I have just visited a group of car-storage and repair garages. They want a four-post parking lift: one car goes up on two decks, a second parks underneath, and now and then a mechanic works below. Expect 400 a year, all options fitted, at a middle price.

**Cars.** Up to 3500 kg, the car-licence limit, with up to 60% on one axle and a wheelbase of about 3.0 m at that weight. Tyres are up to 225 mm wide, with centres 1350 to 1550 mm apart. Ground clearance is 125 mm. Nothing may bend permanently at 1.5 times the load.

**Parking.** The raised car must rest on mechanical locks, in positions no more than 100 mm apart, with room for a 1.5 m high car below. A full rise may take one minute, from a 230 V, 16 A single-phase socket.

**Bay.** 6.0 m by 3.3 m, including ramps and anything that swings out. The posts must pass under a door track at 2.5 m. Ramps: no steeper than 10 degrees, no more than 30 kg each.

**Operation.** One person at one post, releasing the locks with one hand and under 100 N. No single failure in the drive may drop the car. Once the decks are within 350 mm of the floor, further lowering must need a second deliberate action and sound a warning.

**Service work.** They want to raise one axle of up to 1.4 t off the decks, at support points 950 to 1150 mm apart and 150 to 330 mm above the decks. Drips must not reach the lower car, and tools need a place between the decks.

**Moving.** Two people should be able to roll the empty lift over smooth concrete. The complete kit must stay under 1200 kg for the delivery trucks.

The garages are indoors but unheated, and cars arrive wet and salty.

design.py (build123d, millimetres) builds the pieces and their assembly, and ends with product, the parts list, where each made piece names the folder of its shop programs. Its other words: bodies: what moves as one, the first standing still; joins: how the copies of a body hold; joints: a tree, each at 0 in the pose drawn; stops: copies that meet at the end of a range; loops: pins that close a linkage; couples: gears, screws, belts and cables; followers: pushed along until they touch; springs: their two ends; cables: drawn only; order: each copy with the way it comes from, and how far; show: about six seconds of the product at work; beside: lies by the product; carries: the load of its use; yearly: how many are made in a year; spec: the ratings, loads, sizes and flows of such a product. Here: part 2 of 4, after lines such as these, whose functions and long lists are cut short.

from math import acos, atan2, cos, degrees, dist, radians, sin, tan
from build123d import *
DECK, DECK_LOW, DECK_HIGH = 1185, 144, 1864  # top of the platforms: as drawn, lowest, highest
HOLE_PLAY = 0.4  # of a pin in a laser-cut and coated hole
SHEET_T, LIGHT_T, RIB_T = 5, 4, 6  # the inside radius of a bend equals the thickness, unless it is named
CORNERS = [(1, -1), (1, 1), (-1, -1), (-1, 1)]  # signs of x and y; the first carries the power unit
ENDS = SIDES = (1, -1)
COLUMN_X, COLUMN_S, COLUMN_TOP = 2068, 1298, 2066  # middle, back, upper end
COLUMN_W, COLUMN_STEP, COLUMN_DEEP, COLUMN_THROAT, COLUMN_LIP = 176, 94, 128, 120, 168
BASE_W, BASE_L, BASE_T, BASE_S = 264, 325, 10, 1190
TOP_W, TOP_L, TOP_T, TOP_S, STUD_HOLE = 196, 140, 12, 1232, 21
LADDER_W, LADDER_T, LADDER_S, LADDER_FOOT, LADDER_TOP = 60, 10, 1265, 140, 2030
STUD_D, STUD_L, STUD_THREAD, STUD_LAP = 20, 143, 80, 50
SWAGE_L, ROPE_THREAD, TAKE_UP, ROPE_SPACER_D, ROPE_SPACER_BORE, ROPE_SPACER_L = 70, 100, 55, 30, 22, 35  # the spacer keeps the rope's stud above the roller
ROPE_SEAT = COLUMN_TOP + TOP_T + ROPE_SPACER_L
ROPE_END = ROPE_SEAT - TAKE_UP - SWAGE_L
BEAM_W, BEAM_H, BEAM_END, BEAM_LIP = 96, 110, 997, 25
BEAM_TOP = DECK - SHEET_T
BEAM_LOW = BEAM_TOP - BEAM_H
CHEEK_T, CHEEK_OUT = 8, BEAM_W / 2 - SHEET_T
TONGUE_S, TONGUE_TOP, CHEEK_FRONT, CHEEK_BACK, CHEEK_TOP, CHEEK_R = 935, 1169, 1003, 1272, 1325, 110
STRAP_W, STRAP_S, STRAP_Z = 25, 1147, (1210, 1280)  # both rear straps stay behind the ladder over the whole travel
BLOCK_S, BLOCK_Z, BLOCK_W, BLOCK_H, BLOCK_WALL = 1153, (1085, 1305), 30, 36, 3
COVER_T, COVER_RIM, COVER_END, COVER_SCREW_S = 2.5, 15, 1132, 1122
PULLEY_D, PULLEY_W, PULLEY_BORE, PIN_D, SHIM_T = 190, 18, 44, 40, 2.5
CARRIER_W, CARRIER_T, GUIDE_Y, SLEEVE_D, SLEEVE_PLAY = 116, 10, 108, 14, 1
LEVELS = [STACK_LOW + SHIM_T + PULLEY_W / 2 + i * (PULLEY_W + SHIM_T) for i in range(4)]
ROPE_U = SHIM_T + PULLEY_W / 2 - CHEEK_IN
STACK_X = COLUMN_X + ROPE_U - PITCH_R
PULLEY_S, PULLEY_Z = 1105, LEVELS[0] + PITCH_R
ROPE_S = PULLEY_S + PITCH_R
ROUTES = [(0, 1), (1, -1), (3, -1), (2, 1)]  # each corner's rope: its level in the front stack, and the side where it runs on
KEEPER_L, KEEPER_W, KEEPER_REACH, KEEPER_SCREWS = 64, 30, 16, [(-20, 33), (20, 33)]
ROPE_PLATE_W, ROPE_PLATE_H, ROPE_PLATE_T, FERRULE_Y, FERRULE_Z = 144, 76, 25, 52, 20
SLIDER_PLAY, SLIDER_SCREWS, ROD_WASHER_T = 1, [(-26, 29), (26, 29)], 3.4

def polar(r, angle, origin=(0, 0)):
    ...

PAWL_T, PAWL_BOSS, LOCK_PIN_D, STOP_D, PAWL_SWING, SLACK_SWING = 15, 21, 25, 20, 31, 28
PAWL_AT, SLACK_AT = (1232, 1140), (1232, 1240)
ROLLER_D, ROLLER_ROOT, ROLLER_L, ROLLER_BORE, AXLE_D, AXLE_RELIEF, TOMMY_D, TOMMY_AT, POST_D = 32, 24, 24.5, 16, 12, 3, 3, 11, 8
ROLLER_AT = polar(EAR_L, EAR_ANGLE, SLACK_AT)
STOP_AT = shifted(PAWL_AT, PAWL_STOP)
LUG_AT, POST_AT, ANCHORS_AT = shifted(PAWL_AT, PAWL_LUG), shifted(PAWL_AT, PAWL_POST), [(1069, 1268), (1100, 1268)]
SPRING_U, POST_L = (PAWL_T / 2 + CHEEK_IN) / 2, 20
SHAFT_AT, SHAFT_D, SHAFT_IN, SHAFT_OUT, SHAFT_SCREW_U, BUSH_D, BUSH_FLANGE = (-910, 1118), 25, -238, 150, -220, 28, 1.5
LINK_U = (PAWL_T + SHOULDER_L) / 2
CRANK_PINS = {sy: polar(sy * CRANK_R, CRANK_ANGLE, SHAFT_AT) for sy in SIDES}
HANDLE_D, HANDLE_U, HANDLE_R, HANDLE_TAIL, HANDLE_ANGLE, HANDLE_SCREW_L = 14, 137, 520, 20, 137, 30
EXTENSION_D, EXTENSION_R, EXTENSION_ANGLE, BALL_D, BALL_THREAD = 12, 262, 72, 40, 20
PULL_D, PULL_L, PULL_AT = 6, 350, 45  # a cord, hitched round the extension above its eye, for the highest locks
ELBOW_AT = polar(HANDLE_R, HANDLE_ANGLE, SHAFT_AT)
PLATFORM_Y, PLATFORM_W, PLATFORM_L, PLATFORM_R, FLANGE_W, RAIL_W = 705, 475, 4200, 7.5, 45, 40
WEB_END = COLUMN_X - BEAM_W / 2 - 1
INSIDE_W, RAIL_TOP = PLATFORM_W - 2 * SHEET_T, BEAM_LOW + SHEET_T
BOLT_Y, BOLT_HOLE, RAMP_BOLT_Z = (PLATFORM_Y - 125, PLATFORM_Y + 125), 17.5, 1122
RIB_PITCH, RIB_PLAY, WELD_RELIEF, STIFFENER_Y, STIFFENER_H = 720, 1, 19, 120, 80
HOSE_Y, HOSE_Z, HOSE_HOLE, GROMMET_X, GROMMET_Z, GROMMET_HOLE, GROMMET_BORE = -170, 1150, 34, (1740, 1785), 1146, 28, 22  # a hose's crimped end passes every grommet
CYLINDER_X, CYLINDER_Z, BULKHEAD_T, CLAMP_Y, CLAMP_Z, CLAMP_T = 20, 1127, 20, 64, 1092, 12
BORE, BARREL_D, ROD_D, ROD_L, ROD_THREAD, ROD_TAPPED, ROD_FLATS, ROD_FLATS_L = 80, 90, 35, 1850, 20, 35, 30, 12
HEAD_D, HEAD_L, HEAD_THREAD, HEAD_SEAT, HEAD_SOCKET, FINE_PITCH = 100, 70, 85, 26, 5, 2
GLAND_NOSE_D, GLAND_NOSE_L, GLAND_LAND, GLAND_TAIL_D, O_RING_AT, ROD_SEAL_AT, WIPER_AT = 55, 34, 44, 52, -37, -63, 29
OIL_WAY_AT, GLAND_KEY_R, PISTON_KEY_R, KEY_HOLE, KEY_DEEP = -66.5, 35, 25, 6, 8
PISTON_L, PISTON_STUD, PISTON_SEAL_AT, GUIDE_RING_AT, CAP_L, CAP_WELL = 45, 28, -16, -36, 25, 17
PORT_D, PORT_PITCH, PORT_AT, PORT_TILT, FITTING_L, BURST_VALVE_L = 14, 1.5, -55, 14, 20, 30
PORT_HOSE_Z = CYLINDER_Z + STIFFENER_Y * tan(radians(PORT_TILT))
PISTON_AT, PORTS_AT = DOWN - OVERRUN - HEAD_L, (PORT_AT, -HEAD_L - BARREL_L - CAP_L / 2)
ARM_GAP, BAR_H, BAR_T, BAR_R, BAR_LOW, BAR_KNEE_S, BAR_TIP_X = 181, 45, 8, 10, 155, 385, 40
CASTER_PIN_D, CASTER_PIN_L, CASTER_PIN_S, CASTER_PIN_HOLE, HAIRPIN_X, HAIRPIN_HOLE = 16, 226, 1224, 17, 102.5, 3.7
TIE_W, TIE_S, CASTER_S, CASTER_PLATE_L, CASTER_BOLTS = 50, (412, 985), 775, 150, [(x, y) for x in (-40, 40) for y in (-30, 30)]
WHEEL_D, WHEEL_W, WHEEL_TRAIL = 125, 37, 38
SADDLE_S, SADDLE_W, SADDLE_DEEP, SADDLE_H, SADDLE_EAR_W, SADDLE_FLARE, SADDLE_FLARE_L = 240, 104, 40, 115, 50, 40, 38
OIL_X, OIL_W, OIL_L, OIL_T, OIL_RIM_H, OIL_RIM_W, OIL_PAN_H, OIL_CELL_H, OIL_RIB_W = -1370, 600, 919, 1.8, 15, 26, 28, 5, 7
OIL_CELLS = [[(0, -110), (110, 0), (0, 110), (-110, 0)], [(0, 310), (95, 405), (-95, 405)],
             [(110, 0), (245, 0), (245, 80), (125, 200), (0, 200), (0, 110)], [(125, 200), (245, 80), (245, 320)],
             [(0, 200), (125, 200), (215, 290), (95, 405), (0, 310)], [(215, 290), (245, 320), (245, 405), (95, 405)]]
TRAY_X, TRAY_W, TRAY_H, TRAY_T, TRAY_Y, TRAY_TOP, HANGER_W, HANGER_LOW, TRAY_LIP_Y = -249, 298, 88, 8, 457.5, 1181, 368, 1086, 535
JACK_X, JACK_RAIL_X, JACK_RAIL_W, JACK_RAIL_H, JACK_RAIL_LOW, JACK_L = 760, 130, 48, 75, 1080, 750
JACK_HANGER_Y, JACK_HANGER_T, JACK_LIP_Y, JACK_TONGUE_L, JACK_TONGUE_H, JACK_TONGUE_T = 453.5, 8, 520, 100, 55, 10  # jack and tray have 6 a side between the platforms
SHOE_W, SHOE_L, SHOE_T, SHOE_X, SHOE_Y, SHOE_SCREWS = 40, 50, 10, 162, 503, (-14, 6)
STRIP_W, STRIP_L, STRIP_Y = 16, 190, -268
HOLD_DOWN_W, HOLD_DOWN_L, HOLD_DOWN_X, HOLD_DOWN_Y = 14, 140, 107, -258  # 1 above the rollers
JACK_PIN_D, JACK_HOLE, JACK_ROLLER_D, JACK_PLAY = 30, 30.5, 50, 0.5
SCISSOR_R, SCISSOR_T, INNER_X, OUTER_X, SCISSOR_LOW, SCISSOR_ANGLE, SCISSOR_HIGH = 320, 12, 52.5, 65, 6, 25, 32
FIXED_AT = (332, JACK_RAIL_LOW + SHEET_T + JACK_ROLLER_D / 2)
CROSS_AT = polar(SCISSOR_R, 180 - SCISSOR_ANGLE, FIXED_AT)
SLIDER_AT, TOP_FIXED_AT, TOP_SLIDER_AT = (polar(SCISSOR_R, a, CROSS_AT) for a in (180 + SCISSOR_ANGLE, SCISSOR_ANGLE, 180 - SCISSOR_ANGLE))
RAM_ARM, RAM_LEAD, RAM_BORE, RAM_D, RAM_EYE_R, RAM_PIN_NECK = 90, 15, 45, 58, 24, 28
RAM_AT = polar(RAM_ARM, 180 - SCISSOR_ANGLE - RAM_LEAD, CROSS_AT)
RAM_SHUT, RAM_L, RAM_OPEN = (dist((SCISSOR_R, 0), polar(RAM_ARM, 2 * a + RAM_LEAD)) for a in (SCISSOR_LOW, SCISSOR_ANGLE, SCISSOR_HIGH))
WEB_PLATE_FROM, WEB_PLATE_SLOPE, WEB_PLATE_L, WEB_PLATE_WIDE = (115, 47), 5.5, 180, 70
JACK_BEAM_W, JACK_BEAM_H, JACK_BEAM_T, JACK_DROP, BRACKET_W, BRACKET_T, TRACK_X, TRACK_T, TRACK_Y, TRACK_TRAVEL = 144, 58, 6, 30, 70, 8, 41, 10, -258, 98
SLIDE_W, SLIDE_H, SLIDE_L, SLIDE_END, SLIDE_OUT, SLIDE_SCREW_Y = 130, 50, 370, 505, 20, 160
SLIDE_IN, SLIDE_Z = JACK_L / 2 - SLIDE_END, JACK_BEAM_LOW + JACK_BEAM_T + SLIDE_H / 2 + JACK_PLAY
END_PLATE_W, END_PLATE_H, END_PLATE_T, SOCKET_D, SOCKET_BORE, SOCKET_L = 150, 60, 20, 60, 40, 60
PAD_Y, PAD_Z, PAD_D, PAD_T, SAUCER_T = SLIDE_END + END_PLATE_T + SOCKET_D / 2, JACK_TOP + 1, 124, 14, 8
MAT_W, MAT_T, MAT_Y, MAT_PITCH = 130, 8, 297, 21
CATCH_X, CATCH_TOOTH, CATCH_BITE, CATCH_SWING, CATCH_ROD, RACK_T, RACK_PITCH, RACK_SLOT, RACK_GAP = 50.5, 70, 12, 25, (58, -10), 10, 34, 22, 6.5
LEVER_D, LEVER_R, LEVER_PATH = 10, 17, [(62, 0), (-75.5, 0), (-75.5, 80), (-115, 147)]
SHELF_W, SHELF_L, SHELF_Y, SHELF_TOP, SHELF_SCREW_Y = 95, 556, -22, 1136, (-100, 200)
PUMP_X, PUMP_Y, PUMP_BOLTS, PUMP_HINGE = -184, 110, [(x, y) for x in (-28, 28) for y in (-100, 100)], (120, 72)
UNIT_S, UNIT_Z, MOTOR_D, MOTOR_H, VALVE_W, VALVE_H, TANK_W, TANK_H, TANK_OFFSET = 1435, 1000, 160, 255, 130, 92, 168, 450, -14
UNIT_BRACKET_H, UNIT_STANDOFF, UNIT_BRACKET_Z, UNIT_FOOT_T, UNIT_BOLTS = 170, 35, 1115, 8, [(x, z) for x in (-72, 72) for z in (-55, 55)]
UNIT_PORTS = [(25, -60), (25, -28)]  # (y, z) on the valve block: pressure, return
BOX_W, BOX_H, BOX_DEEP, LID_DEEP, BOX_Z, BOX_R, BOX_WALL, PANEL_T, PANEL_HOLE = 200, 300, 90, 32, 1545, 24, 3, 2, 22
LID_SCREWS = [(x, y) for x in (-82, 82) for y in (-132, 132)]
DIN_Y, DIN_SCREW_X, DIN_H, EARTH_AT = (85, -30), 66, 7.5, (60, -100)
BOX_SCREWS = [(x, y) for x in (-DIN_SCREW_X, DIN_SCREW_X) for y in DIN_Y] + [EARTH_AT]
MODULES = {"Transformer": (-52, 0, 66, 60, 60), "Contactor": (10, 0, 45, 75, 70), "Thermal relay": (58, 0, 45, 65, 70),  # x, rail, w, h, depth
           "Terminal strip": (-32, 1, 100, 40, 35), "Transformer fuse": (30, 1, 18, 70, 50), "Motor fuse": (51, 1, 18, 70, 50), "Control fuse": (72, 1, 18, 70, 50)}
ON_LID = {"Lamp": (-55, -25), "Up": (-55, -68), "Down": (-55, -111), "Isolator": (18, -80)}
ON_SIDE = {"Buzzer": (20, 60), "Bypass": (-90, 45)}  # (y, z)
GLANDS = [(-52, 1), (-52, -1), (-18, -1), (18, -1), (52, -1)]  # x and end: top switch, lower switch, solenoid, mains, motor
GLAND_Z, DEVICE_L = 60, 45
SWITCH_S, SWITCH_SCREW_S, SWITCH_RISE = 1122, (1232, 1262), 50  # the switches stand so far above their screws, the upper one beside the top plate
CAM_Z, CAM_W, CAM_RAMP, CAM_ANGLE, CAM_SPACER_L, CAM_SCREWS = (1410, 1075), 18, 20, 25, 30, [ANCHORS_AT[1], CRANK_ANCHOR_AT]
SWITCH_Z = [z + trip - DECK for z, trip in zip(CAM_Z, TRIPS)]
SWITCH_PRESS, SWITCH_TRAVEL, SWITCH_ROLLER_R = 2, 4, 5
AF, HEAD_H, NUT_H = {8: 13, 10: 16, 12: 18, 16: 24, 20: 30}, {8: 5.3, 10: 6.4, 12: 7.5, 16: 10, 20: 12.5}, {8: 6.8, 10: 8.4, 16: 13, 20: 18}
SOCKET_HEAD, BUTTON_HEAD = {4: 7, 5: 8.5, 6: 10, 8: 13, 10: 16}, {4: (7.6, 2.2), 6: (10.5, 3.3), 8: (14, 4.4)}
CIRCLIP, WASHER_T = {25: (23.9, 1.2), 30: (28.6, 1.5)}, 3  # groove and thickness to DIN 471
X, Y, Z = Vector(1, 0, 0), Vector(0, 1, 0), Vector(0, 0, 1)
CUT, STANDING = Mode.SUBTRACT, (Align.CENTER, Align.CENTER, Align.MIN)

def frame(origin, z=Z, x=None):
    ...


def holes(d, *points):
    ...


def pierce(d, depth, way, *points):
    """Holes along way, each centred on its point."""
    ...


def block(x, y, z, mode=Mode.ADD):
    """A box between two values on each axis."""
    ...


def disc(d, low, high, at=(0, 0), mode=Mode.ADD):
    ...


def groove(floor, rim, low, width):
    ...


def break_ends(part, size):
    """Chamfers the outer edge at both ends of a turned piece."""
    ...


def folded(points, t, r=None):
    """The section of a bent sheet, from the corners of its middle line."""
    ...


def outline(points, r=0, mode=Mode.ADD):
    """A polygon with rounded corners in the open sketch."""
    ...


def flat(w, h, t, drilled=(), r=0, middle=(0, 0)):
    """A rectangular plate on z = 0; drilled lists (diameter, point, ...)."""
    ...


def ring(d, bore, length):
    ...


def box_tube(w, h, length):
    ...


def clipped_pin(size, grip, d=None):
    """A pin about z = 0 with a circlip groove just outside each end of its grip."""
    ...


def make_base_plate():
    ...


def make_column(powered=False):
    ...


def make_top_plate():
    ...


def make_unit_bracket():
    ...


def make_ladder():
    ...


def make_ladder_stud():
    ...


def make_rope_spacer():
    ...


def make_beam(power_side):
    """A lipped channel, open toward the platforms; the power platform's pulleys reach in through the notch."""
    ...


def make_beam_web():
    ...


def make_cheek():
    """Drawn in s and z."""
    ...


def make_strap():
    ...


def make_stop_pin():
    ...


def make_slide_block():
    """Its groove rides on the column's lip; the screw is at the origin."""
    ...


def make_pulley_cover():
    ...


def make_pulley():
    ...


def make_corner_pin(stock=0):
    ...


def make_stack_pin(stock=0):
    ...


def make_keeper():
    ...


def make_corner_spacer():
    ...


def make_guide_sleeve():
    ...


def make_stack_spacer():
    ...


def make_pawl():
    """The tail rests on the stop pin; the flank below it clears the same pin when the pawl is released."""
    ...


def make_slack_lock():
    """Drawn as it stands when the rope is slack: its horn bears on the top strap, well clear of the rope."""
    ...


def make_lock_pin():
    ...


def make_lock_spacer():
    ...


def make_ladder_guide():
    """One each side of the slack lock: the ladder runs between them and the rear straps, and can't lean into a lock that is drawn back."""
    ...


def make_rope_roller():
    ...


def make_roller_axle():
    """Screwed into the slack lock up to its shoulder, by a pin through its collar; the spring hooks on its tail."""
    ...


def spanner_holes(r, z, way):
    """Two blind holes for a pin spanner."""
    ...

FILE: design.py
def make_gland():
    with BuildPart() as gland:
        disc(GLAND_NOSE_D, 0, GLAND_NOSE_L)
        disc(HEAD_THREAD, -HEAD_SEAT, 0)
        disc(BORE - 0.1, -GLAND_LAND, -HEAD_SEAT)
        disc(GLAND_TAIL_D, -HEAD_L, -GLAND_LAND)
        break_ends(gland, 1.5)
        groove(BORE - 5.6, BORE, O_RING_AT - 2.35, 4.7)
        disc(ROD_D + 0.1, -HEAD_L, GLAND_NOSE_L, mode=CUT)
        disc(ROD_D + 10, ROD_SEAL_AT, ROD_SEAL_AT + 7.5, mode=CUT)
        disc(ROD_D + 8.6, -HEAD_L, ROD_SEAL_AT, mode=CUT)  # the seal snaps in behind this lip
        disc(ROD_D + 8, WIPER_AT, GLAND_NOSE_L, mode=CUT)
        pierce(3, 12, Y, (0, GLAND_TAIL_D / 2, OIL_WAY_AT))  # lets the oil at the whole piston while this rests on the gland
        spanner_holes(GLAND_KEY_R, 0, -Z)
    return gland.part


def make_piston():
    with BuildPart() as piston:
        disc(BORE - 0.4, -PISTON_L, 0)
        disc(ROD_THREAD, 0, PISTON_STUD)
        break_ends(piston, 1.5)
        groove(ROD_THREAD - 3.5, ROD_THREAD, 0, 5)
        groove(BORE - 10, BORE, PISTON_SEAL_AT, 8)
        groove(BORE - 3, BORE, GUIDE_RING_AT, 10)
        spanner_holes(PISTON_KEY_R, -PISTON_L, Z)
    return piston.part


def make_piston_rod():  # tapped at both ends, as it is too long for the lathe
    with BuildPart() as rod:
        disc(ROD_D, 0, ROD_L)
        break_ends(rod, 2)
        pierce(ROD_THREAD, 2 * (ROD_TAPPED + 5), Z, (0, 0, 0), (0, 0, ROD_L))
        for sx in SIDES:  # a spanner holds it here while piston and rope plate are tightened
            block((sx * ROD_FLATS / 2, sx * ROD_D), (-ROD_D, ROD_D), (ROD_L - ROD_FLATS_L, ROD_L), CUT)
    return rod.part


def make_rope_plate():
    return flat(ROPE_PLATE_W, ROPE_PLATE_H, ROPE_PLATE_T, [(STUD_HOLE, (0, 0), *[(y * FERRULE_Y, z * FERRULE_Z) for y in SIDES for z in SIDES]), (6, *SLIDER_SCREWS)], r=12)


def make_plate_slider():
    """Runs under the deck, and keeps the ropes from twisting their plate."""
    y, top = ROPE_PLATE_W / 2, BEAM_TOP - CYLINDER_Z - SLIDER_PLAY
    half = [(FERRULE_Y - 18, FERRULE_Z), (y, top - 12), (y, top)]
    with BuildPart() as slider:
        with BuildSketch():
            outline(half + [(-y, z) for y, z in half[::-1]], 4)
            holes(48, (0, 0))  # room for a socket on the rod bolt
            holes(POST_D + 0.2, *SLIDER_SCREWS)
        extrude(amount=SHOE_T)
    return slider.part


# Caster arms

def make_caster_bar():
    """Its origin is the pin's axis, in the arm's middle plane."""
    x, knee = (ARM_GAP + BAR_T) / 2, BAR_KNEE_S - CASTER_PIN_S
    with BuildPart() as bar:
        with BuildSketch():
            add(folded([(x, BAR_H / 2), (x, knee), (BAR_TIP_X, SADDLE_S + SADDLE_DEEP / 2 + 1.6 - CASTER_PIN_S)], BAR_T, BAR_R))
        extrude(amount=BAR_H / 2, both=True)
        fillet(bar.edges().filter_by(Axis.X).group_by(Axis.Y)[-1], BAR_H / 2 - 2.5)
        pierce(CASTER_PIN_HOLE, 20, X, (x, 0, 0))
    return bar.part


def make_caster_tie():
    return flat(ARM_GAP, TIE_W, RIB_T)


def make_caster_plate():
    return flat(ARM_GAP, CASTER_PLATE_L, BAR_T, [(9, *CASTER_BOLTS)])


def make_saddle_post():
    return box_tube(SADDLE_W, SADDLE_DEEP, SADDLE_H)


def make_saddle_cap():
    return flat(SADDLE_W, SADDLE_DEEP, SHEET_T, r=2 * LIGHT_T)


def make_saddle_ear():
    knee = ((SADDLE_W + SHEET_T) / 2, SADDLE_H + 15)
    with BuildPart() as ear:
        with BuildSketch(Plane.XZ):
            add(folded([(knee[0], 0), knee, polar(SADDLE_FLARE_L, 90 - SADDLE_FLARE, knee)], SHEET_T))
        extrude(amount=SADDLE_EAR_W / 2, both=True)
    return ear.part


def make_caster_pin():
    with BuildPart() as pin:
        Cylinder(CASTER_PIN_D / 2, CASTER_PIN_L)
        break_ends(pin, 1)
        pierce(HAIRPIN_HOLE, CASTER_PIN_D, X, (0, 0, HAIRPIN_X), (0, 0, -HAIRPIN_X))
    return pin.part


# Trays

def oil_tray_body(d):
    """All that lies deeper than d under the oil tray's upper face."""
    wall, floor = d * tan(radians(37.5)), OIL_RIM_H - OIL_PAN_H - d
    with BuildPart() as body:
        block((-OIL_W / 2, OIL_W / 2), (-OIL_L / 2, OIL_L / 2), (-40, OIL_T - d))
        with BuildSketch(Plane.XY.offset(OIL_T - d)):
            RectangleRounded(OIL_W - 8 - 2 * wall, OIL_L - 8 - 2 * wall, 24 - wall)
        extrude(amount=OIL_RIM_H - OIL_T, taper=15)
        fillet(body.faces().filter_by(Plane.XY).sort_by(Axis.Z)[1].inner_wires()[0].edges(), 3 + d)
        with BuildSketch(Plane.XY.offset(OIL_RIM_H - d)):
            RectangleRounded(OIL_W - 14 - 2 * (OIL_RIM_W - wall), OIL_L - 14 - 2 * (OIL_RIM_W - wall), 32 + wall)
        extrude(amount=-OIL_PAN_H, taper=15, mode=CUT)
        fillet(body.edges().group_by(Axis.Z)[-1], 10 - d)
        cells = {frozenset((sx * x, sy * y) for x, y in cell): [(sx * x, sy * y) for x, y in cell] for cell in OIL_CELLS for sx in SIDES for sy in SIDES}
        for cell in cells.values():
            with BuildSketch(Plane.XY.offset(floor)):
                outline(cell)
                offset(amount=-10 - OIL_RIB_W / 2, kind=Kind.INTERSECTION)
                offset(amount=10 + d * tan(radians(20)))
            extrude(amount=-OIL_CELL_H, taper=50, mode=CUT)
        ribs = body.faces().filter_by(Plane.XY).group_by(Axis.Z)[2][0]
        fillet([edge for wire in ribs.inner_wires() for edge in wire.edges()], 8 - d)
        fillet(body.faces().filter_by(Plane.XY).group_by(Axis.Z)[1].edges(), 8 + d)
    return body.part


def make_oil_tray():  # the flange is trimmed square
    with BuildPart() as tray:
        add(oil_tray_body(0))
        add(oil_tray_body(OIL_T), mode=CUT)
    return tray.part


def make_jack_tray():
    x, m = (TRAY_W - TRAY_T) / 2, TRAY_T / 2
    with BuildPart() as tray:
        with BuildSketch(Plane.XZ):
            add(folded([(-x, 0), (-x, m - TRAY_H), (x, m - TRAY_H), (x, 0)], TRAY_T))
        extrude(amount=TRAY_Y, both=True)
    return tray.part


def hanger(y, lip_y, lip_z, t):
    """An angle whose lip lies over a platform; z counts from the deck."""
    with BuildPart() as angle:
        with BuildSketch(Plane.YZ):
            add(folded([(y + t / 2, HANGER_LOW - DECK), (y + t / 2, lip_z + t / 2), (lip_y, lip_z + t / 2)], t))
        extrude(amount=HANGER_W / 2, both=True)
    return angle.part


def make_tray_hanger():
    return hanger(TRAY_Y, TRAY_LIP_Y, 0, LIGHT_T)


# Scissor jack

def make_jack_hanger():
    with BuildPart() as angle:
        add(hanger(JACK_HANGER_Y, JACK_LIP_Y, SHOE_T, JACK_HANGER_T))
        pierce(4.5, 20, Z, *[(x * SHOE_X, SHOE_Y + y, SHOE_T) for x in SIDES for y in SHOE_SCREWS])
    return angle.part


def make_jack_shoe():
    return flat(SHOE_W, SHOE_L, SHOE_T, [(4, *[(0, y) for y in SHOE_SCREWS])], r=4)

def make_jack_rail(sx):
    """A channel in which the rollers run; on the pump's side the shelf closes the way in for their shaft."""
    web, lip, m = sx * (JACK_RAIL_X - SHEET_T / 2), sx * (JACK_RAIL_X - JACK_RAIL_W), SHEET_T / 2
    z = FIXED_AT[1] - JACK_RAIL_LOW
    with BuildPart() as rail:
        with BuildSketch(Plane.XZ):
            add(folded([(lip, m), (web, m), (web, JACK_RAIL_H - m), (lip, JACK_RAIL_H - m)], SHEET_T))
        extrude(amount=JACK_L / 2, both=True)
        pierce(JACK_HOLE, 20, X, (web, FIXED_AT[0], z))
        if sx < 0:
            pierce(JACK_HOLE, 20, X, (web, SLIDER_AT[0], z))
            pierce(5, 20, X, *[(web, y, z) for y in SHELF_SCREW_Y])
    return rail.part


def make_jack_tongue():
    return flat(JACK_TONGUE_L, JACK_TONGUE_H, JACK_TONGUE_T)


def make_rail_strip():
    return flat(STRIP_W, STRIP_L, RIB_T)


def make_hold_down():
    """Keeps a roller on its track while the catch pushes the shaft up."""
    return flat(HOLD_DOWN_W, HOLD_DOWN_W, HOLD_DOWN_L)


def make_jack_rack():
    """Its origin lies under the sliding shaft; the catches drop into the slots."""
    with BuildPart() as rack:
        with BuildSketch():
            outline([(-105, -145), (105, -145), (105, 70), (-105, 70)], 5)
            with Locations((0, (RACK_SLOT + RACK_PITCH) / 2 - CATCH_TOOTH - RACK_GAP)):
                with GridLocations(2 * CATCH_X, RACK_PITCH, 2, 2):
                    RectangleRounded(PAWL_T + 5, RACK_SLOT, 1.5, mode=CUT)
        extrude(amount=-RACK_T)
    return rack.part


def make_jack_catch():
    """Falls into the rack by its own weight; its heel meets the rack when it is lifted out."""
    rack = JACK_RAIL_LOW - FIXED_AT[1]
    heel = Vector(-17, rack).rotate(Axis.Z, -CATCH_SWING)
    with BuildPart() as catch:
        with BuildSketch():
            outline([(heel.X, heel.Y), (52, -26), (CATCH_TOOTH - 4, rack - CATCH_BITE), (CATCH_TOOTH, rack - CATCH_BITE), (CATCH_TOOTH, rack), (CATCH_TOOTH + 15, rack),
                     (CATCH_TOOTH + 15, -18), (64, 4), (6, 25), (-22, 12)])
            Circle(JACK_ROLLER_D / 2)
            holes(JACK_HOLE, (0, 0))
            holes(LEVER_D + 0.2, CATCH_ROD)
        extrude(amount=PAWL_T / 2, both=True)
    return catch.part


def make_catch_lever():
    with BuildPart() as lever:
        with BuildLine(Plane.XZ):
            FilletPolyline(*LEVER_PATH, radius=LEVER_R)
        with BuildSketch(Plane.YZ.offset(LEVER_PATH[0][0])):
            Circle(LEVER_D / 2)
        sweep()
    return lever.part


def scissor_arm(belly, back, more_holes=()):
    end = SCISSOR_R + 26
    with BuildPart() as arm:
        with BuildSketch():
            outline([(-end, -25), (0, -belly), (end, -25), (end, 25), *back, (-end, 25)], 24)
            holes(JACK_HOLE, (-SCISSOR_R, 0), (0, 0), (SCISSOR_R, 0), *more_holes)
        extrude(amount=SCISSOR_T / 2, both=True)
    return arm.part


def make_outer_arm():
    return scissor_arm(36, [(0, 36)])


def make_inner_arm():
    return scissor_arm(46, [(87, 51), (-60, 51)], [polar(RAM_ARM, RAM_LEAD)])


def make_arm_web():
    """Ties the inner arms; it narrows to pass between the tracks."""
    wide, narrow = INNER_X - SCISSOR_T / 2, TRACK_X - TRACK_T / 2 - 2
    half = [(0, wide), (WEB_PLATE_WIDE, wide), (WEB_PLATE_WIDE, narrow), (WEB_PLATE_L, narrow)]
    with BuildPart() as web:
        with BuildSketch():
            outline(half + [(x, -y) for x, y in half[::-1]])
        extrude(amount=-LIGHT_T)
    return web.part


JACK_PINS = {"Base pin": JACK_RAIL_X, "Cross pin": OUTER_X + SCISSOR_T / 2, "Top pin": JACK_BEAM_W / 2 + BRACKET_T, "Inner pin": INNER_X + SCISSOR_T / 2}  # half grips


def make_jack_pin(name):
    return clipped_pin(JACK_PIN_D, 2 * (JACK_PINS[name] + JACK_PLAY))


def make_roller_shaft():
    with BuildPart() as shaft:
        Cylinder(JACK_PIN_D / 2, 2 * (JACK_RAIL_X - SHEET_T - 1))
        break_ends(shaft, 1)
    return shaft.part


def make_ram_pin():
    """Flush with the inner arms, so that the outer ones close past it; a set screw in the ram's eye stands in its groove."""
    with BuildPart() as pin:
        Cylinder(JACK_PIN_D / 2, 2 * (INNER_X - JACK_PLAY) + SCISSOR_T)
        break_ends(pin, 1)
        groove(RAM_PIN_NECK, JACK_PIN_D, -4.5, 9)
    return pin.part


def make_jack_roller():
    with BuildPart() as roller:
        add(ring(JACK_ROLLER_D, JACK_PIN_D + 0.2, JACK_RAIL_X - SHEET_T - OUTER_X - SCISSOR_T / 2 - 2 * JACK_PLAY))
        break_ends(roller, 4)
    return roller.part


def make_jack_spacer():
    return ring(JACK_PIN_D + 8, JACK_PIN_D + 1, JACK_RAIL_X - SHEET_T - INNER_X - SCISSOR_T / 2 - 2 * JACK_PLAY)


def make_jack_beam():
    x, m = (JACK_BEAM_W - JACK_BEAM_T) / 2, JACK_BEAM_T / 2
    with BuildPart() as beam:
        with BuildSketch(Plane.XZ):
            add(folded([(-x, JACK_BEAM_H), (-x, m), (x, m), (x, JACK_BEAM_H)], JACK_BEAM_T))
        extrude(amount=JACK_L / 2, both=True)
        with BuildSketch():  # slots for the stop screws of the sliding arms
            with Locations(*[(0, sy * (SLIDE_SCREW_Y + (SLIDE_IN + SLIDE_OUT - 2.5) / 2)) for sy in SIDES]):
                SlotCenterToCenter(SLIDE_OUT - SLIDE_IN + 1.5, BUTTON_HEAD[8][0] + 1, rotation=90)
        extrude(amount=JACK_BEAM_T, mode=CUT)
    return beam.part


def make_jack_lid():
    return flat(JACK_BEAM_W, JACK_L, RIB_T)


def make_jack_bracket():
    with BuildPart() as bracket:
        with BuildSketch() as side:
            outline([(-26, -26), (26, -26), (BRACKET_W / 2, JACK_DROP + 18), (-BRACKET_W / 2, JACK_DROP + 18)])
            fillet(side.vertices().group_by(Axis.Y)[0], 24)
            holes(JACK_HOLE, (0, 0))
        extrude(amount=BRACKET_T / 2, both=True)
    return bracket.part


def make_jack_track():
    with BuildPart() as track:
        with BuildSketch():
            Rectangle(TRACK_TRAVEL + 2 * JACK_DROP, 2 * JACK_DROP)
            SlotCenterToCenter(TRACK_TRAVEL, JACK_HOLE, mode=CUT)
        extrude(amount=TRACK_T / 2, both=True)
    return track.part


def make_sliding_arm():
    with BuildPart() as arm:
        add(box_tube(SLIDE_W, SLIDE_H, SLIDE_L))
        pierce(9, 2 * LIGHT_T, Y, (0, -SLIDE_H / 2, SLIDE_SCREW_Y - SLIDE_END + SLIDE_L))
    return arm.part


def make_arm_end():
    return flat(END_PLATE_W, END_PLATE_H, END_PLATE_T, r=10)


def make_pad_socket():
    return ring(SOCKET_D, SOCKET_BORE, SOCKET_L)


def make_pad_stem():
    return ring(SOCKET_BORE - 1, 0, SOCKET_L)


def make_pad_saucer():
    return ring(PAD_D - 4, 0, SAUCER_T)


def make_round_pad():
    with BuildPart() as pad:
        with BuildSketch():
            Circle(PAD_D / 2)
        extrude(amount=PAD_T, taper=3)
        with BuildSketch(Plane.XY.offset(PAD_T)):
            for r in (22, 44):
                add(Circle(r + 2.5, mode=Mode.PRIVATE) - Circle(r - 2.5, mode=Mode.PRIVATE))
            with PolarLocations(45, 8):
                Rectangle(46, 5)
        extrude(amount=-3, mode=CUT)
    return pad.part


def make_square_pad():
    with BuildPart() as pad:
        with BuildSketch():
            RectangleRounded(MAT_W, MAT_W, 4)
        extrude(amount=MAT_T, taper=3)
        with BuildSketch(Plane.XY.offset(MAT_T)):
            with GridLocations(MAT_PITCH, MAT_PITCH, 6, 6):
                Rectangle(MAT_PITCH - 6, MAT_PITCH - 6)
        extrude(amount=-3, taper=10, mode=CUT)
    return pad.part


def make_pump_shelf():
    m = RIB_T / 2
    with BuildPart() as shelf:
        with BuildSketch(Plane.XZ):
            add(folded([(-m, JACK_RAIL_LOW + 5 - SHELF_TOP), (-m, -m), (-SHELF_W, -m)], RIB_T))
        extrude(amount=SHELF_L / 2, both=True)
        pierce(5.5, 20, X, *[(0, y - SHELF_Y, FIXED_AT[1] - SHELF_TOP) for y in SHELF_SCREW_Y])
        pierce(6, 20, Z, *[(PUMP_X + JACK_RAIL_X + x, PUMP_Y - SHELF_Y + y, 0) for x, y in PUMP_BOLTS])
    return shelf.part


def make_mounting_panel():
    return flat(BOX_W - 30, BOX_H - 70, PANEL_T, [(4.5, *BOX_SCREWS)], r=5)


# Bought parts

def hexagon(af, low, high):
    with BuildSketch(Plane.XY.offset(low), mode=Mode.PRIVATE) as section:
        RegularPolygon(af / 2, 6, major_radius=False)
    extrude(section.sketch, amount=high - low)


def bolt(d, length):
    with BuildPart() as screw:
        hexagon(AF[d], 0, HEAD_H[d])
        disc(d, -length, 0)
    return screw.part


def cap_screw(d, length, head=None):
    """A socket screw; head is (diameter, height) if it is a button head."""
    across, high = head or (SOCKET_HEAD[d], d)
    with BuildPart() as screw:
        disc(across, 0, high)
        fillet(screw.edges().sort_by(Axis.Z)[-1], 0.8 * high if head else 0.5)
        disc(d, -length, 0)
        with BuildSketch(Plane.XY.offset(high)):
            RegularPolygon(0.33 * d, 6, major_radius=False)
        extrude(amount=-0.5 * high, mode=CUT)
    return screw.part


def button_screw(d, length):
    return cap_screw(d, length, BUTTON_HEAD[d])


def shoulder_screw(length):
    """To ISO 7379; the shoulder seats on z = 0."""
    head, high, neck, neck_l, relief = 13, 5.5, 4.58, 2.6, 2
    with BuildPart() as screw:
        disc(head, length, length + high)
        chamfer(screw.edges().group_by(Axis.Z)[-1], 0.04 * head)
        with BuildSketch(Plane.XY.offset(length + high)):
            RegularPolygon(2, 6, major_radius=False)
        extrude(amount=-3.3, mode=CUT)
        disc(0.94 * POST_D, length - relief, length)
        disc(POST_D, 0, length - relief)
        chamfer(screw.edges().group_by(Axis.Z)[0], 0.03 * POST_D)
        disc(neck, -neck_l, 0)
        disc(6, -11, -neck_l)
        chamfer(screw.edges().group_by(Axis.Z)[0], 0.6)
    return screw.part


def nut(d, af=None, high=None):
    with BuildPart() as part:
        hexagon(af or AF[d], 0, high or NUT_H[d])
        disc(d, 0, high or NUT_H[d], mode=CUT)
    return part.part


def lock_nut(d):
    with BuildPart() as part:
        add(nut(d))
        add(Pos(0, 0, NUT_H[d]) * ring(AF[d] - 1, d, 0.3 * d))
    return part.part


def grommet(hole, bore, t):
    return stepped((hole + 6, -3, 0), (hole, 0, t), (hole + 1.4, t, t + 3), bore=bore)


def make_burst_valve():
    with BuildPart() as valve:
        disc(PORT_D, -9, BURST_VALVE_L)
        hexagon(19, 0, BURST_VALVE_L - 12)
        disc(4, -9, BURST_VALVE_L, mode=CUT)
    return valve.part


def make_earth_lug():
    with BuildPart() as lug:
        with BuildSketch():
            SlotCenterPoint((3, 0), (0, 0), 8)
            holes(4.3, (0, 0))
        extrude(amount=1.6)
        with Locations(frame((10.5, 0, 2.1), X)):
            Cylinder(2.1, 7)
    return lug.part


def slit_ring(d, bore, t):
    with BuildPart() as clip:
        add(ring(d, bore, t))
        block((-2, 2), (-d, 0), (0, t), CUT)
    return clip.part


def circlip(size):
    floor, t = CIRCLIP[size]
    return slit_ring(floor + 0.28 * size, floor, t)


def stepped(*steps, bore=0):
    """A round part from (diameter, z from, z to)."""
    with BuildPart() as part:
        for step in steps:
            disc(*step)
        if bore:
            Cylinder(bore / 2, 500, mode=CUT)
    return part.part


def make_shim():
    return stepped((PIN_D + 10, -1, 1), bore=PIN_D + 0.1)


def make_ball():
    with BuildPart() as ball:
        with BuildSketch(Plane.XZ):
            with Locations((0, 17)):
                Circle(BALL_D / 2)
            Rectangle(BALL_D, BALL_D, align=(Align.MIN, Align.MIN), mode=Mode.INTERSECT)
            Rectangle(EXTENSION_D, 2 * (BALL_THREAD + 2), mode=CUT)
        revolve(axis=Axis.Z)
    return ball.part


def make_hairpin():
    wire, r = 3.2, (CASTER_PIN_D + 3.2) / 2
    with BuildPart() as clip:
        with BuildLine():
            leg = Line((24, 0), (-25.4, 0))
            for radius, angle in [(8, -260), (6, 128), (r, -96), (6, 90)]:
                leg = JernArc(leg @ 1, leg % 1, radius, angle)
        with BuildSketch(Plane.YZ.offset(24)):
            Circle(wire / 2)
        sweep()
    return clip.part


def make_caster_fork():
    axle = WHEEL_D / 2 - BAR_LOW
    with BuildPart() as fork:
        disc(70, -22, -10)
        with BuildSketch(Plane.YZ.offset(WHEEL_W / 2 + 2), Plane.YZ.offset(-WHEEL_W / 2 - 6)):
            outline([(-26, -20), (26, -20), (WHEEL_TRAIL + 20, axle - 14), (WHEEL_TRAIL - 18, axle - 14)], 1)
        extrude(amount=4)
        with Locations(frame((0, WHEEL_TRAIL, axle), X)):
            Cylinder(6, WHEEL_W + 22)
    return fork.part


def make_caster_top():
    with BuildPart() as top:
        add(Pos(0, 0, -3) * flat(100, 85, 3, [(9, *CASTER_BOLTS)], r=8))
        disc(66, -10, -3)
    return top.part


def make_wheel():
    with BuildPart() as wheel:
        Cylinder(WHEEL_D / 2, WHEEL_W)
        fillet(wheel.edges().filter_by(GeomType.CIRCLE), 4)
        for low in (-WHEEL_W / 2, 8):
            add(Pos(0, 0, low) * ring(WHEEL_D - 30, 36, WHEEL_W / 2 - 8), mode=CUT)
        Cylinder(6.1, WHEEL_W, mode=CUT)
    return wheel.part


def ram_eye(wide, z):
    with Locations(frame((0, 0, z), X)):
        Cylinder(RAM_EYE_R, wide)
        Cylinder(JACK_HOLE / 2, wide, mode=CUT)


def make_ram_barrel():
    floor = RAM_SHUT - 200
    with BuildPart() as barrel:
        disc(RAM_D, 30, RAM_OPEN - 150)
        disc(30, 0, 30)
        disc(RAM_BORE, floor, RAM_OPEN - 180, mode=CUT)
        disc(30.1, floor, RAM_OPEN, mode=CUT)
        ram_eye(2 * CATCH_X - PAWL_T - 2 * JACK_PLAY, 0)
    return barrel.part


def make_ram_rod():
    with BuildPart() as rod:
        disc(RAM_BORE - 0.1, -200, -180)
        disc(30, -180, 0)
        ram_eye(2 * INNER_X - SCISSOR_T - 2 * JACK_PLAY, 0)
        disc(8, 0, RAM_EYE_R, mode=CUT)
    return rod.part


def make_hand_pump():
    """Its lever swings sideways, and so stays below the car."""
    y, z = PUMP_HINGE
    with BuildPart() as pump:
        add(flat(72, 260, 5, [(6.6, *PUMP_BOLTS)], r=5))
        with Locations(frame((0, -20, 34), Y)):
            Cylinder(30, 130)
        block((-20, 20), (45, 130), (5, z - 6.2))
        block((9, 20), (y - 55, y - 35), (z - 6.2, z + 6))  # plunger
        disc(8, z - 6.2, z + 6.2, (0, y))
        disc(16, z + 6.2, z + 9, (0, y))
        with Locations(frame((-20, 70, 40), -X)):
            Cylinder(12, 16, align=STANDING)  # release valve
    return pump.part


def make_pump_lever():
    with BuildPart() as lever:
        with BuildSketch():
            SlotCenterPoint((0, -160), (0, 0), 18)
            holes(8.2, (0, 0))
        extrude(amount=6, both=True)
    return lever.part


def make_motor():
    foot, z = UNIT_S - COLUMN_S - UNIT_STANDOFF, UNIT_BRACKET_Z - UNIT_Z
    with BuildPart() as motor:
        disc(MOTOR_D, 0, MOTOR_H - 30)
        disc(MOTOR_D + 10, MOTOR_H - 30, MOTOR_H)
        chamfer(motor.edges().sort_by(Axis.Z)[-1], 10)
        disc(MOTOR_D + 6, 0, 12)  # lower end shield
        with Locations((0, 0, MOTOR_H - 14), (0, 0, 0)):
            with PolarLocations(MOTOR_D / 2 - 6, 4, 0):
                Cylinder(9, 16, align=STANDING)
        block((-66, 66), (-118, -40), (70, 210))  # terminal box
        disc(50, 70, 190, (-MOTOR_D / 2 - 18, 0))  # capacitor
        block((-45, 45), (50, foot), (z - 70, z + 70))
        add(frame((0, foot, z), -Y, X) * flat(COLUMN_W, UNIT_BRACKET_H - 10, UNIT_FOOT_T, [(9, *UNIT_BOLTS)], r=12))
    return motor.part


def make_valve_block():
    with BuildPart() as valve:
        add(Pos(0, 0, -VALVE_H + 16) * flat(VALVE_W, VALVE_W, VALVE_H - 16, r=20))
        disc(VALVE_W - 10, -VALVE_H, 16 - VALVE_H)
        with Locations(frame((-VALVE_W / 2, -25, -40), -X)):
            Cylinder(18, 50, align=STANDING)  # lowering solenoid
        with Locations(frame((VALVE_W / 2, 0, -40), X), frame((0, -VALVE_W / 2, -40), -Y)):
            Cylinder(12, 14, align=STANDING)  # relief and check valves
        pierce(PORT_D, 28, X, *[(-VALVE_W / 2, *p) for p in UNIT_PORTS])
    return valve.part


def make_tank():
    h = TANK_W / 2
    with BuildPart() as tank:
        with BuildSketch(Plane.YZ):
            outline([(-h, -TANK_H), (h, -TANK_H), (h, 0), (45 - h, 0), (-h, -55)])
        extrude(amount=h, both=True)
        fillet(tank.edges(), 8)
        with BuildSketch(Plane.YZ.offset(h - 12), Plane.YZ.offset(-h)):
            with Locations((-30, -TANK_H / 2 - 5), (45, -TANK_H / 2 - 5)):
                SlotOverall(TANK_H - 36, 22, rotation=90)
        extrude(amount=12, mode=CUT)
    return tank.part


def shell(depth):
    """One half of the enclosure, closed at z = 0."""
    with BuildPart() as half:
        add(flat(BOX_W, BOX_H, depth, r=BOX_R))
        add(Pos(0, 0, BOX_WALL) * flat(BOX_W - 2 * BOX_WALL, BOX_H - 2 * BOX_WALL, depth, r=BOX_R - BOX_WALL), mode=CUT)
        for p in LID_SCREWS:
            disc(18, 0, depth, p)
    return half.part


def make_enclosure():
    with BuildPart() as box:
        add(shell(BOX_DEEP))
        pierce(4, 40, Z, *[(*p, BOX_DEEP) for p in LID_SCREWS])
        pierce(4.5, 10, Z, *[(*p, 0) for p in BOX_SCREWS])
        pierce(8.2, 10, Z, (*EARTH_AT, 0))  # a brass spacer joins panel and column here
        pierce(PANEL_HOLE + 0.3, 10, X, *[(-BOX_W / 2, *p) for p in ON_SIDE.values()])
        pierce(PANEL_HOLE + 0.3, 10, Y, *[(x, end * BOX_H / 2, GLAND_Z) for x, end in GLANDS])
    return box.part


def make_enclosure_lid():
    with BuildPart() as lid:
        add(Rot(0, 180, 0) * shell(LID_DEEP))
        chamfer(lid.faces().sort_by(Axis.Z)[-1].edges(), 3)
        pierce(4.5, 2 * LID_DEEP, Z, *[(*p, 0) for p in LID_SCREWS])
        pierce(9, 2 * (LID_DEEP - 8), Z, *[(*p, 0) for p in LID_SCREWS])
        pierce(PANEL_HOLE + 0.3, 10, Z, *[(*p, 0) for p in ON_LID.values()])
    return lid.part


def make_din_rail():  # top-hat rail 35 x 7.5 to EN 60715
    with BuildPart() as rail:
        with BuildSketch(Plane.YZ):
            add(folded([(-17.5, DIN_H - 0.5), (-13, DIN_H - 0.5), (-13, 0.5), (13, 0.5), (13, DIN_H - 0.5), (17.5, DIN_H - 0.5)], 1, 0.8))
        extrude(amount=BOX_W / 2 - 16, both=True)
        pierce(4.5, 4, Z, (DIN_SCREW_X, 0, 0), (-DIN_SCREW_X, 0, 0))
    return rail.part

def make_module(name):
    _, _, w, h, deep = MODULES[name]
    with BuildPart() as module:
        block((-w / 2, w / 2), (-h / 2, h / 2), (-4, deep))
        block((-w, w), (-17.5, 17.5), (-1, 0), CUT)
        block((-w, w), (-16.8, 16.8), (-4, 0), CUT)
    return module.part


def make_device(bezel, well=0):
    """A 22 mm panel device: bezel in front, contacts behind."""
    with BuildPart() as device:
        disc(30, 0, bezel)
        disc(PANEL_HOLE, -DEVICE_L, 0)
        if well:
            disc(23, bezel - well, bezel, mode=CUT)
    return device.part


def make_isolator():
    with BuildPart() as isolator:
        add(flat(64, 64, 8, r=4))
        disc(PANEL_HOLE, -DEVICE_L, 0)
    return isolator.part


def make_isolator_knob():
    with BuildPart() as knob:
        disc(52, 0, 10)
        add(flat(12, 50, 26, r=4))
    return knob.part


def make_limit_switch():
    with BuildPart() as switch:
        disc(12, -8, 12)
        block((-12, 38), (-9, 9), (12, 38))
        disc(7.2, -8, 12, mode=CUT)
        block((-2.2, 2.2), (-5.2, 5.2), (-8, -2), CUT)
    return switch.part


def make_switch_plunger():
    axle = CHEEK_OUT + CAM_SPACER_L + LIGHT_T - SWITCH_PRESS - COLUMN_W / 2 - RIB_T + SWITCH_ROLLER_R
    with BuildPart() as plunger:
        disc(7, axle, 12 - SWITCH_TRAVEL)
        with Locations(frame((0, 0, axle), X)):
            Cylinder(SWITCH_ROLLER_R, 4)
    return plunger.part


# Places

def at(c, u, s, z):
    return Vector(c[0] * (COLUMN_X + u), c[1] * s, z)


def upright(c, s, z, u=0):
    """At a corner, with y pointing away from the lift."""
    return frame(at(c, u, s, z), Z, c[1] * X)


def sideways(c, point, u=0):
    """For a plate drawn in s and z."""
    return frame(at(c, u, *point), c[1] * X, c[1] * Y)


def outboard(c, point, u, way=1):
    return frame(at(c, u, *point), way * c[0] * X)


def across(x, point, angle=0, sy=1):
    """For a plate drawn in y and z, or mirrored in y."""
    return frame((x, *point), sy * X, sy * Y) * Rot(0, 0, angle)


def rod_between(a, b, back=0):
    way = (Vector(b) - Vector(a)).normalized()
    return frame(Vector(a) - way * back, way, X)


def hooked(c, sizes, a, b, u=SPRING_U):
    return rod_between(at(c, u, *a), at(c, u, *b), (POST_D + sizes["wire"]) / 2) * Rot(0, 0, 90)


def on_platform(sy, x, z):
    return frame((x, sy * PLATFORM_Y, z), Z, -sy * X)


def on_axis(along):
    """On the cylinder's axis; y points the way of the ports."""
    return across(CYLINDER_X + along, (-PLATFORM_Y, CYLINDER_Z), 90 - PORT_TILT)


def in_section(sy, x):
    return across(x, (sy * PLATFORM_Y, CYLINDER_Z), 0, -sy)


def on_jack(x, y, z, sy=1):
    return frame((JACK_X + x, y, z), Z, sy * X)


def link_ends(c):
    return Vector(c[0] * (COLUMN_X + LINK_U), *CRANK_PINS[c[1]]), at(c, LINK_U, *LUG_AT)


def on_link(c):
    crank, lug = link_ends(c)
    return frame(crank, X, lug - crank)


def copies(piece, places):
    return [place * piece for place in places]


POWER = CORNERS[0]
PULLEY_AT = (PULLEY_S, PULLEY_Z)
LEVER = Vector(0, *polar(1, HANDLE_ANGLE))
EXTENSION = Vector(0, *polar(1, EXTENSION_ANGLE))
HUB, ELBOW = (Vector(COLUMN_X + HANDLE_U, *p) for p in (SHAFT_AT, ELBOW_AT))
HANDLE_FLAT, EXTENSION_FLAT = 0.2 * HANDLE_D, 0.2 * EXTENSION_D  # half thicknesses of the eyes
KNUCKLE = ELBOW + X * (HANDLE_FLAT + EXTENSION_FLAT)
PULL_TOP = KNUCKLE + EXTENSION * PULL_AT + X * ((EXTENSION_D + PULL_D) / 2)
STACKS = [(1, i) for i in range(4)] + [(-1, i) for i in range(2)]
KEEPERS = [frame(at(c, -c[0] * CHEEK_OUT, *PULLEY_AT), -X, -Y) for c in CORNERS] + [frame((sx * STACK_X, -PLATFORM_Y, RAIL_TOP), -Z, -X) for sx in ENDS]
PLATE_AT = PISTON_AT + ROD_L
FERRULES = [Vector(CYLINDER_X + PLATE_AT, side * FERRULE_Y - PLATFORM_Y, CYLINDER_Z + (FERRULE_Z if level > 1 else -FERRULE_Z)) for level, side in ROUTES]
ROPE_PLATE = in_section(-1, CYLINDER_X + PLATE_AT)
CAM = sideways(POWER, (0, 0), -CHEEK_OUT - CAM_SPACER_L)
UNIT = Pos(COLUMN_X, -UNIT_S, UNIT_Z)
FITTINGS = [on_axis(z) * frame((0, d / 2, 0), Y) for z, d in zip(PORTS_AT, (HEAD_D, BARREL_D))] + \
           [UNIT * frame((-VALVE_W / 2, *p), -X) for p in UNIT_PORTS]
BOX = frame((COLUMN_X, -COLUMN_S, BOX_Z), -Y, X)
DEVICES = {name: BOX * Pos(*p, BOX_DEEP + LID_DEEP) for name, p in ON_LID.items()} | {name: BOX * frame((-BOX_W / 2, *p), -X, Z) for name, p in ON_SIDE.items()}
ENTRIES = [BOX * frame((x, end * BOX_H / 2, GLAND_Z), end * Y, X) for x, end in GLANDS]
ON_RAIL = {name: BOX * Pos(x, DIN_Y[rail], BOX_WALL + PANEL_T + DIN_H) for name, (x, rail, *_) in MODULES.items()}
SWITCHES = [frame(at(POWER, -COLUMN_W / 2 - RIB_T, SWITCH_S, z), -X, -Y) for z in SWITCH_Z]
RAMPS = [Pos(at(c, BEAM_W / 2, PLATFORM_Y, DECK)) for c in CORNERS[2:]]
CASTERS = [upright(c, CASTER_S, BAR_LOW) for c in CORNERS]
RAM_WAY = Vector(0, RAM_AT[0] - SLIDER_AT[0], RAM_AT[1] - SLIDER_AT[1]).normalized()
JACK_PIN_PLACES = [("Base pin", FIXED_AT), ("Cross pin", CROSS_AT), ("Top pin", TOP_FIXED_AT), ("Inner pin", TOP_SLIDER_AT)]
PUMP = on_jack(PUMP_X, PUMP_Y, SHELF_TOP)
RIBS = [*[(sy, sx * (WEB_END - RIB_T / 2) + sy * RIB_T / 2) for sy in (-1, 1) for sx in ENDS], *[(1, i * RIB_PITCH) for i in range(-2, 3)]]
GROMMETS = [frame((x, -PLATFORM_Y - PLATFORM_W / 2, GROMMET_Z), Y) for x in GROMMET_X] + \
           [frame((CYLINDER_X + x, -PLATFORM_Y - STIFFENER_Y - SHEET_T / 2, PORT_HOSE_Z), Y) for x in PORTS_AT]
EARTH = BOX * Pos(*EARTH_AT, BOX_WALL + PANEL_T)

if __name__ == "__main__":
    assembly = Compound(children=[
        *copies(make_base_plate(), [upright(c, BASE_S, 0) for c in CORNERS]),  # Base plate
        upright(POWER, COLUMN_S, 0) * make_column(powered=True),  # Power column-1
        *copies(make_column(), [upright(c, COLUMN_S, 0) for c in CORNERS[1:]]),  # Column
        *copies(make_top_plate(), [upright(c, TOP_S, COLUMN_TOP) for c in CORNERS]),  # Top plate
        Pos(COLUMN_X, -COLUMN_S, UNIT_BRACKET_Z) * make_unit_bracket(),  # Unit bracket-1
        *copies(make_ladder(), [frame(at(c, 0, LADDER_S, 0), -Y, X) for c in CORNERS]),  # Ladder
        *copies(make_ladder_stud(), [upright(c, LADDER_S, LADDER_TOP - STUD_LAP) for c in CORNERS]),  # Ladder stud
        *copies(nut(20), [upright(c, LADDER_S, z) for c in CORNERS for z in (COLUMN_TOP - NUT_H[20], COLUMN_TOP + TOP_T)]),  # Ladder nut
        *copies(ring(STUD_D, 0, SWAGE_L + ROPE_THREAD), [upright(c, ROPE_S, ROPE_END, ROPE_U) for c in CORNERS]),  # Rope stud
        *copies(make_rope_spacer(), [upright(c, ROPE_S, COLUMN_TOP + TOP_T, ROPE_U) for c in CORNERS]),  # Rope spacer
        *copies(nut(20), [upright(c, ROPE_S, ROPE_SEAT + i * NUT_H[20], ROPE_U) for c in CORNERS for i in (0, 1)]),  # Rope nut

        Pos(COLUMN_X, 0, BEAM_LOW) * make_beam(-1),  # Front beam-1
        Pos(-COLUMN_X, 0, BEAM_LOW) * Rot(0, 0, 180) * make_beam(1),  # Rear beam-1
        *copies(make_beam_web(), [across(sx * (COLUMN_X - CHEEK_OUT), (0, (TONGUE_TOP + BEAM_LOW) / 2), 0, sx) for sx in ENDS]),  # Beam web
        *copies(make_cheek(), [sideways(c, (0, 0), u * (CHEEK_OUT - CHEEK_T / 2)) for c in CORNERS for u in SIDES]),  # Cheek
        *copies(make_strap(), [p for c in CORNERS for p in (upright(c, STRAP_S, CHEEK_TOP), *[frame(at(c, 0, CHEEK_BACK, z), c[1] * Y, X) for z in STRAP_Z])]),  # Strap
        *copies(make_stop_pin(), [outboard(c, STOP_AT, -CHEEK_OUT) for c in CORNERS]),  # Stop pin
        *copies(nut(16), [frame(at(c, 0, y, BEAM_TOP - SHEET_T), -Z, Y) for c in CORNERS for y in BOLT_Y]),  # Platform nut
        *copies(nut(16), ramp_nuts := [outboard(c, (y, RAMP_BOLT_Z), CHEEK_OUT, -1) for c in CORNERS[2:] for y in BOLT_Y]),  # Ramp nut
        *copies(nut(16, high=8), [p * Pos(0, 0, NUT_H[16]) for p in ramp_nuts]),  # Ramp lock nut
        *copies(make_slide_block(), [frame(at(c, u * CHEEK_OUT, BLOCK_S, z), u * c[0] * X, c[1] * Y) for c in CORNERS for z in BLOCK_Z for u in SIDES]),  # Slide block
        *copies(ring(16, 8.4, 1.6), seats := [outboard(c, (BLOCK_S, z), u * (CHEEK_OUT + BLOCK_WALL), u) for c in CORNERS for z in BLOCK_Z for u in SIDES]),  # Block washer
        *copies(cap_screw(8, 12), [p * Pos(0, 0, 1.6) for p in seats]),  # Block screw
        *copies(make_pulley_cover(), [upright(c, *PULLEY_AT) for c in CORNERS]),  # Pulley cover
        *copies(button_screw(4, 10), [upright(c, COVER_SCREW_S, CHEEK_TOP + COVER_T, u * (CHEEK_OUT - CHEEK_T / 2)) for c in CORNERS for u in SIDES]),  # Cover screw

        *copies(make_pulley(), pulleys := [outboard(c, PULLEY_AT, ROPE_U) for c in CORNERS] + [Pos(sx * STACK_X, -PLATFORM_Y, LEVELS[i]) for sx, i in STACKS]),  # Pulley
        *copies(ring(PULLEY_BORE + 0.08, PIN_D, PULLEY_W), [p * Pos(0, 0, -PULLEY_W / 2) for p in pulleys]),  # Pulley bush
        *copies(make_shim(), [p * Pos(0, 0, -(PULLEY_W + SHIM_T) / 2) for p in pulleys]),  # Lower shim
        *copies(make_shim(), [pulleys[i] * Pos(0, 0, (PULLEY_W + SHIM_T) / 2) for i in (0, 1, 2, 3, 7, 9)]),  # Upper shim
        *copies(make_corner_spacer(), [p * Pos(0, 0, PULLEY_W / 2 + SHIM_T) for p in pulleys[:4]]),  # Corner spacer
        pulleys[9] * Pos(0, 0, PULLEY_W / 2 + SHIM_T) * make_stack_spacer(),  # Stack spacer-1
        *copies(make_corner_pin(), [p * Rot(180, 0, 0) for p in KEEPERS[:4]]),  # Corner pin
        *copies(make_stack_pin(), [p * Rot(180, 0, 0) for p in KEEPERS[4:]]),  # Stack pin
        *copies(make_keeper(), KEEPERS),  # Keeper
        *copies(cap_screw(6, 12), [p * Pos(*q, RIB_T) for p in KEEPERS for q in KEEPER_SCREWS]),  # Keeper screw
        *copies(bolt(10, 110), guides := [frame((sx * STACK_X, y * GUIDE_Y - PLATFORM_Y, RAIL_TOP), -Z) for sx in ENDS for y in SIDES]),  # Rope guide
        *copies(make_guide_sleeve(), [Pos(p.position + Z * CARRIER_T) for p in guides]),  # Guide sleeve

        *copies(make_pawl(), [sideways(c, PAWL_AT) for c in CORNERS]),  # Pawl
        *copies(make_slack_lock(), [sideways(c, SLACK_AT) * Rot(0, 0, -SLACK_SWING) for c in CORNERS]),  # Slack lock
        *copies(make_lock_pin(), [outboard(c, p, 0) for c in CORNERS for p in (PAWL_AT, SLACK_AT)]),  # Lock pin
        *copies(make_lock_spacer(), [outboard(c, PAWL_AT, u * (PAWL_T / 2 + 0.25), u) for c in CORNERS for u in SIDES]),  # Lock spacer
        *copies(make_ladder_guide(), [outboard(c, SLACK_AT, u * (PAWL_T / 2 + 0.25), u) for c in CORNERS for u in SIDES]),  # Ladder guide
        *copies(circlip(LOCK_PIN_D), [outboard(c, p, u * (CHEEK_OUT + HOLE_PLAY + 0.05), u) for c in CORNERS for p in (PAWL_AT, SLACK_AT) for u in SIDES]),  # Lock circlip
        *copies(make_rope_roller(), [outboard(c, ROLLER_AT, ROPE_U) for c in CORNERS]),  # Rope roller
        *copies(make_roller_axle(), [outboard(c, ROLLER_AT, 0) for c in CORNERS]),  # Roller axle
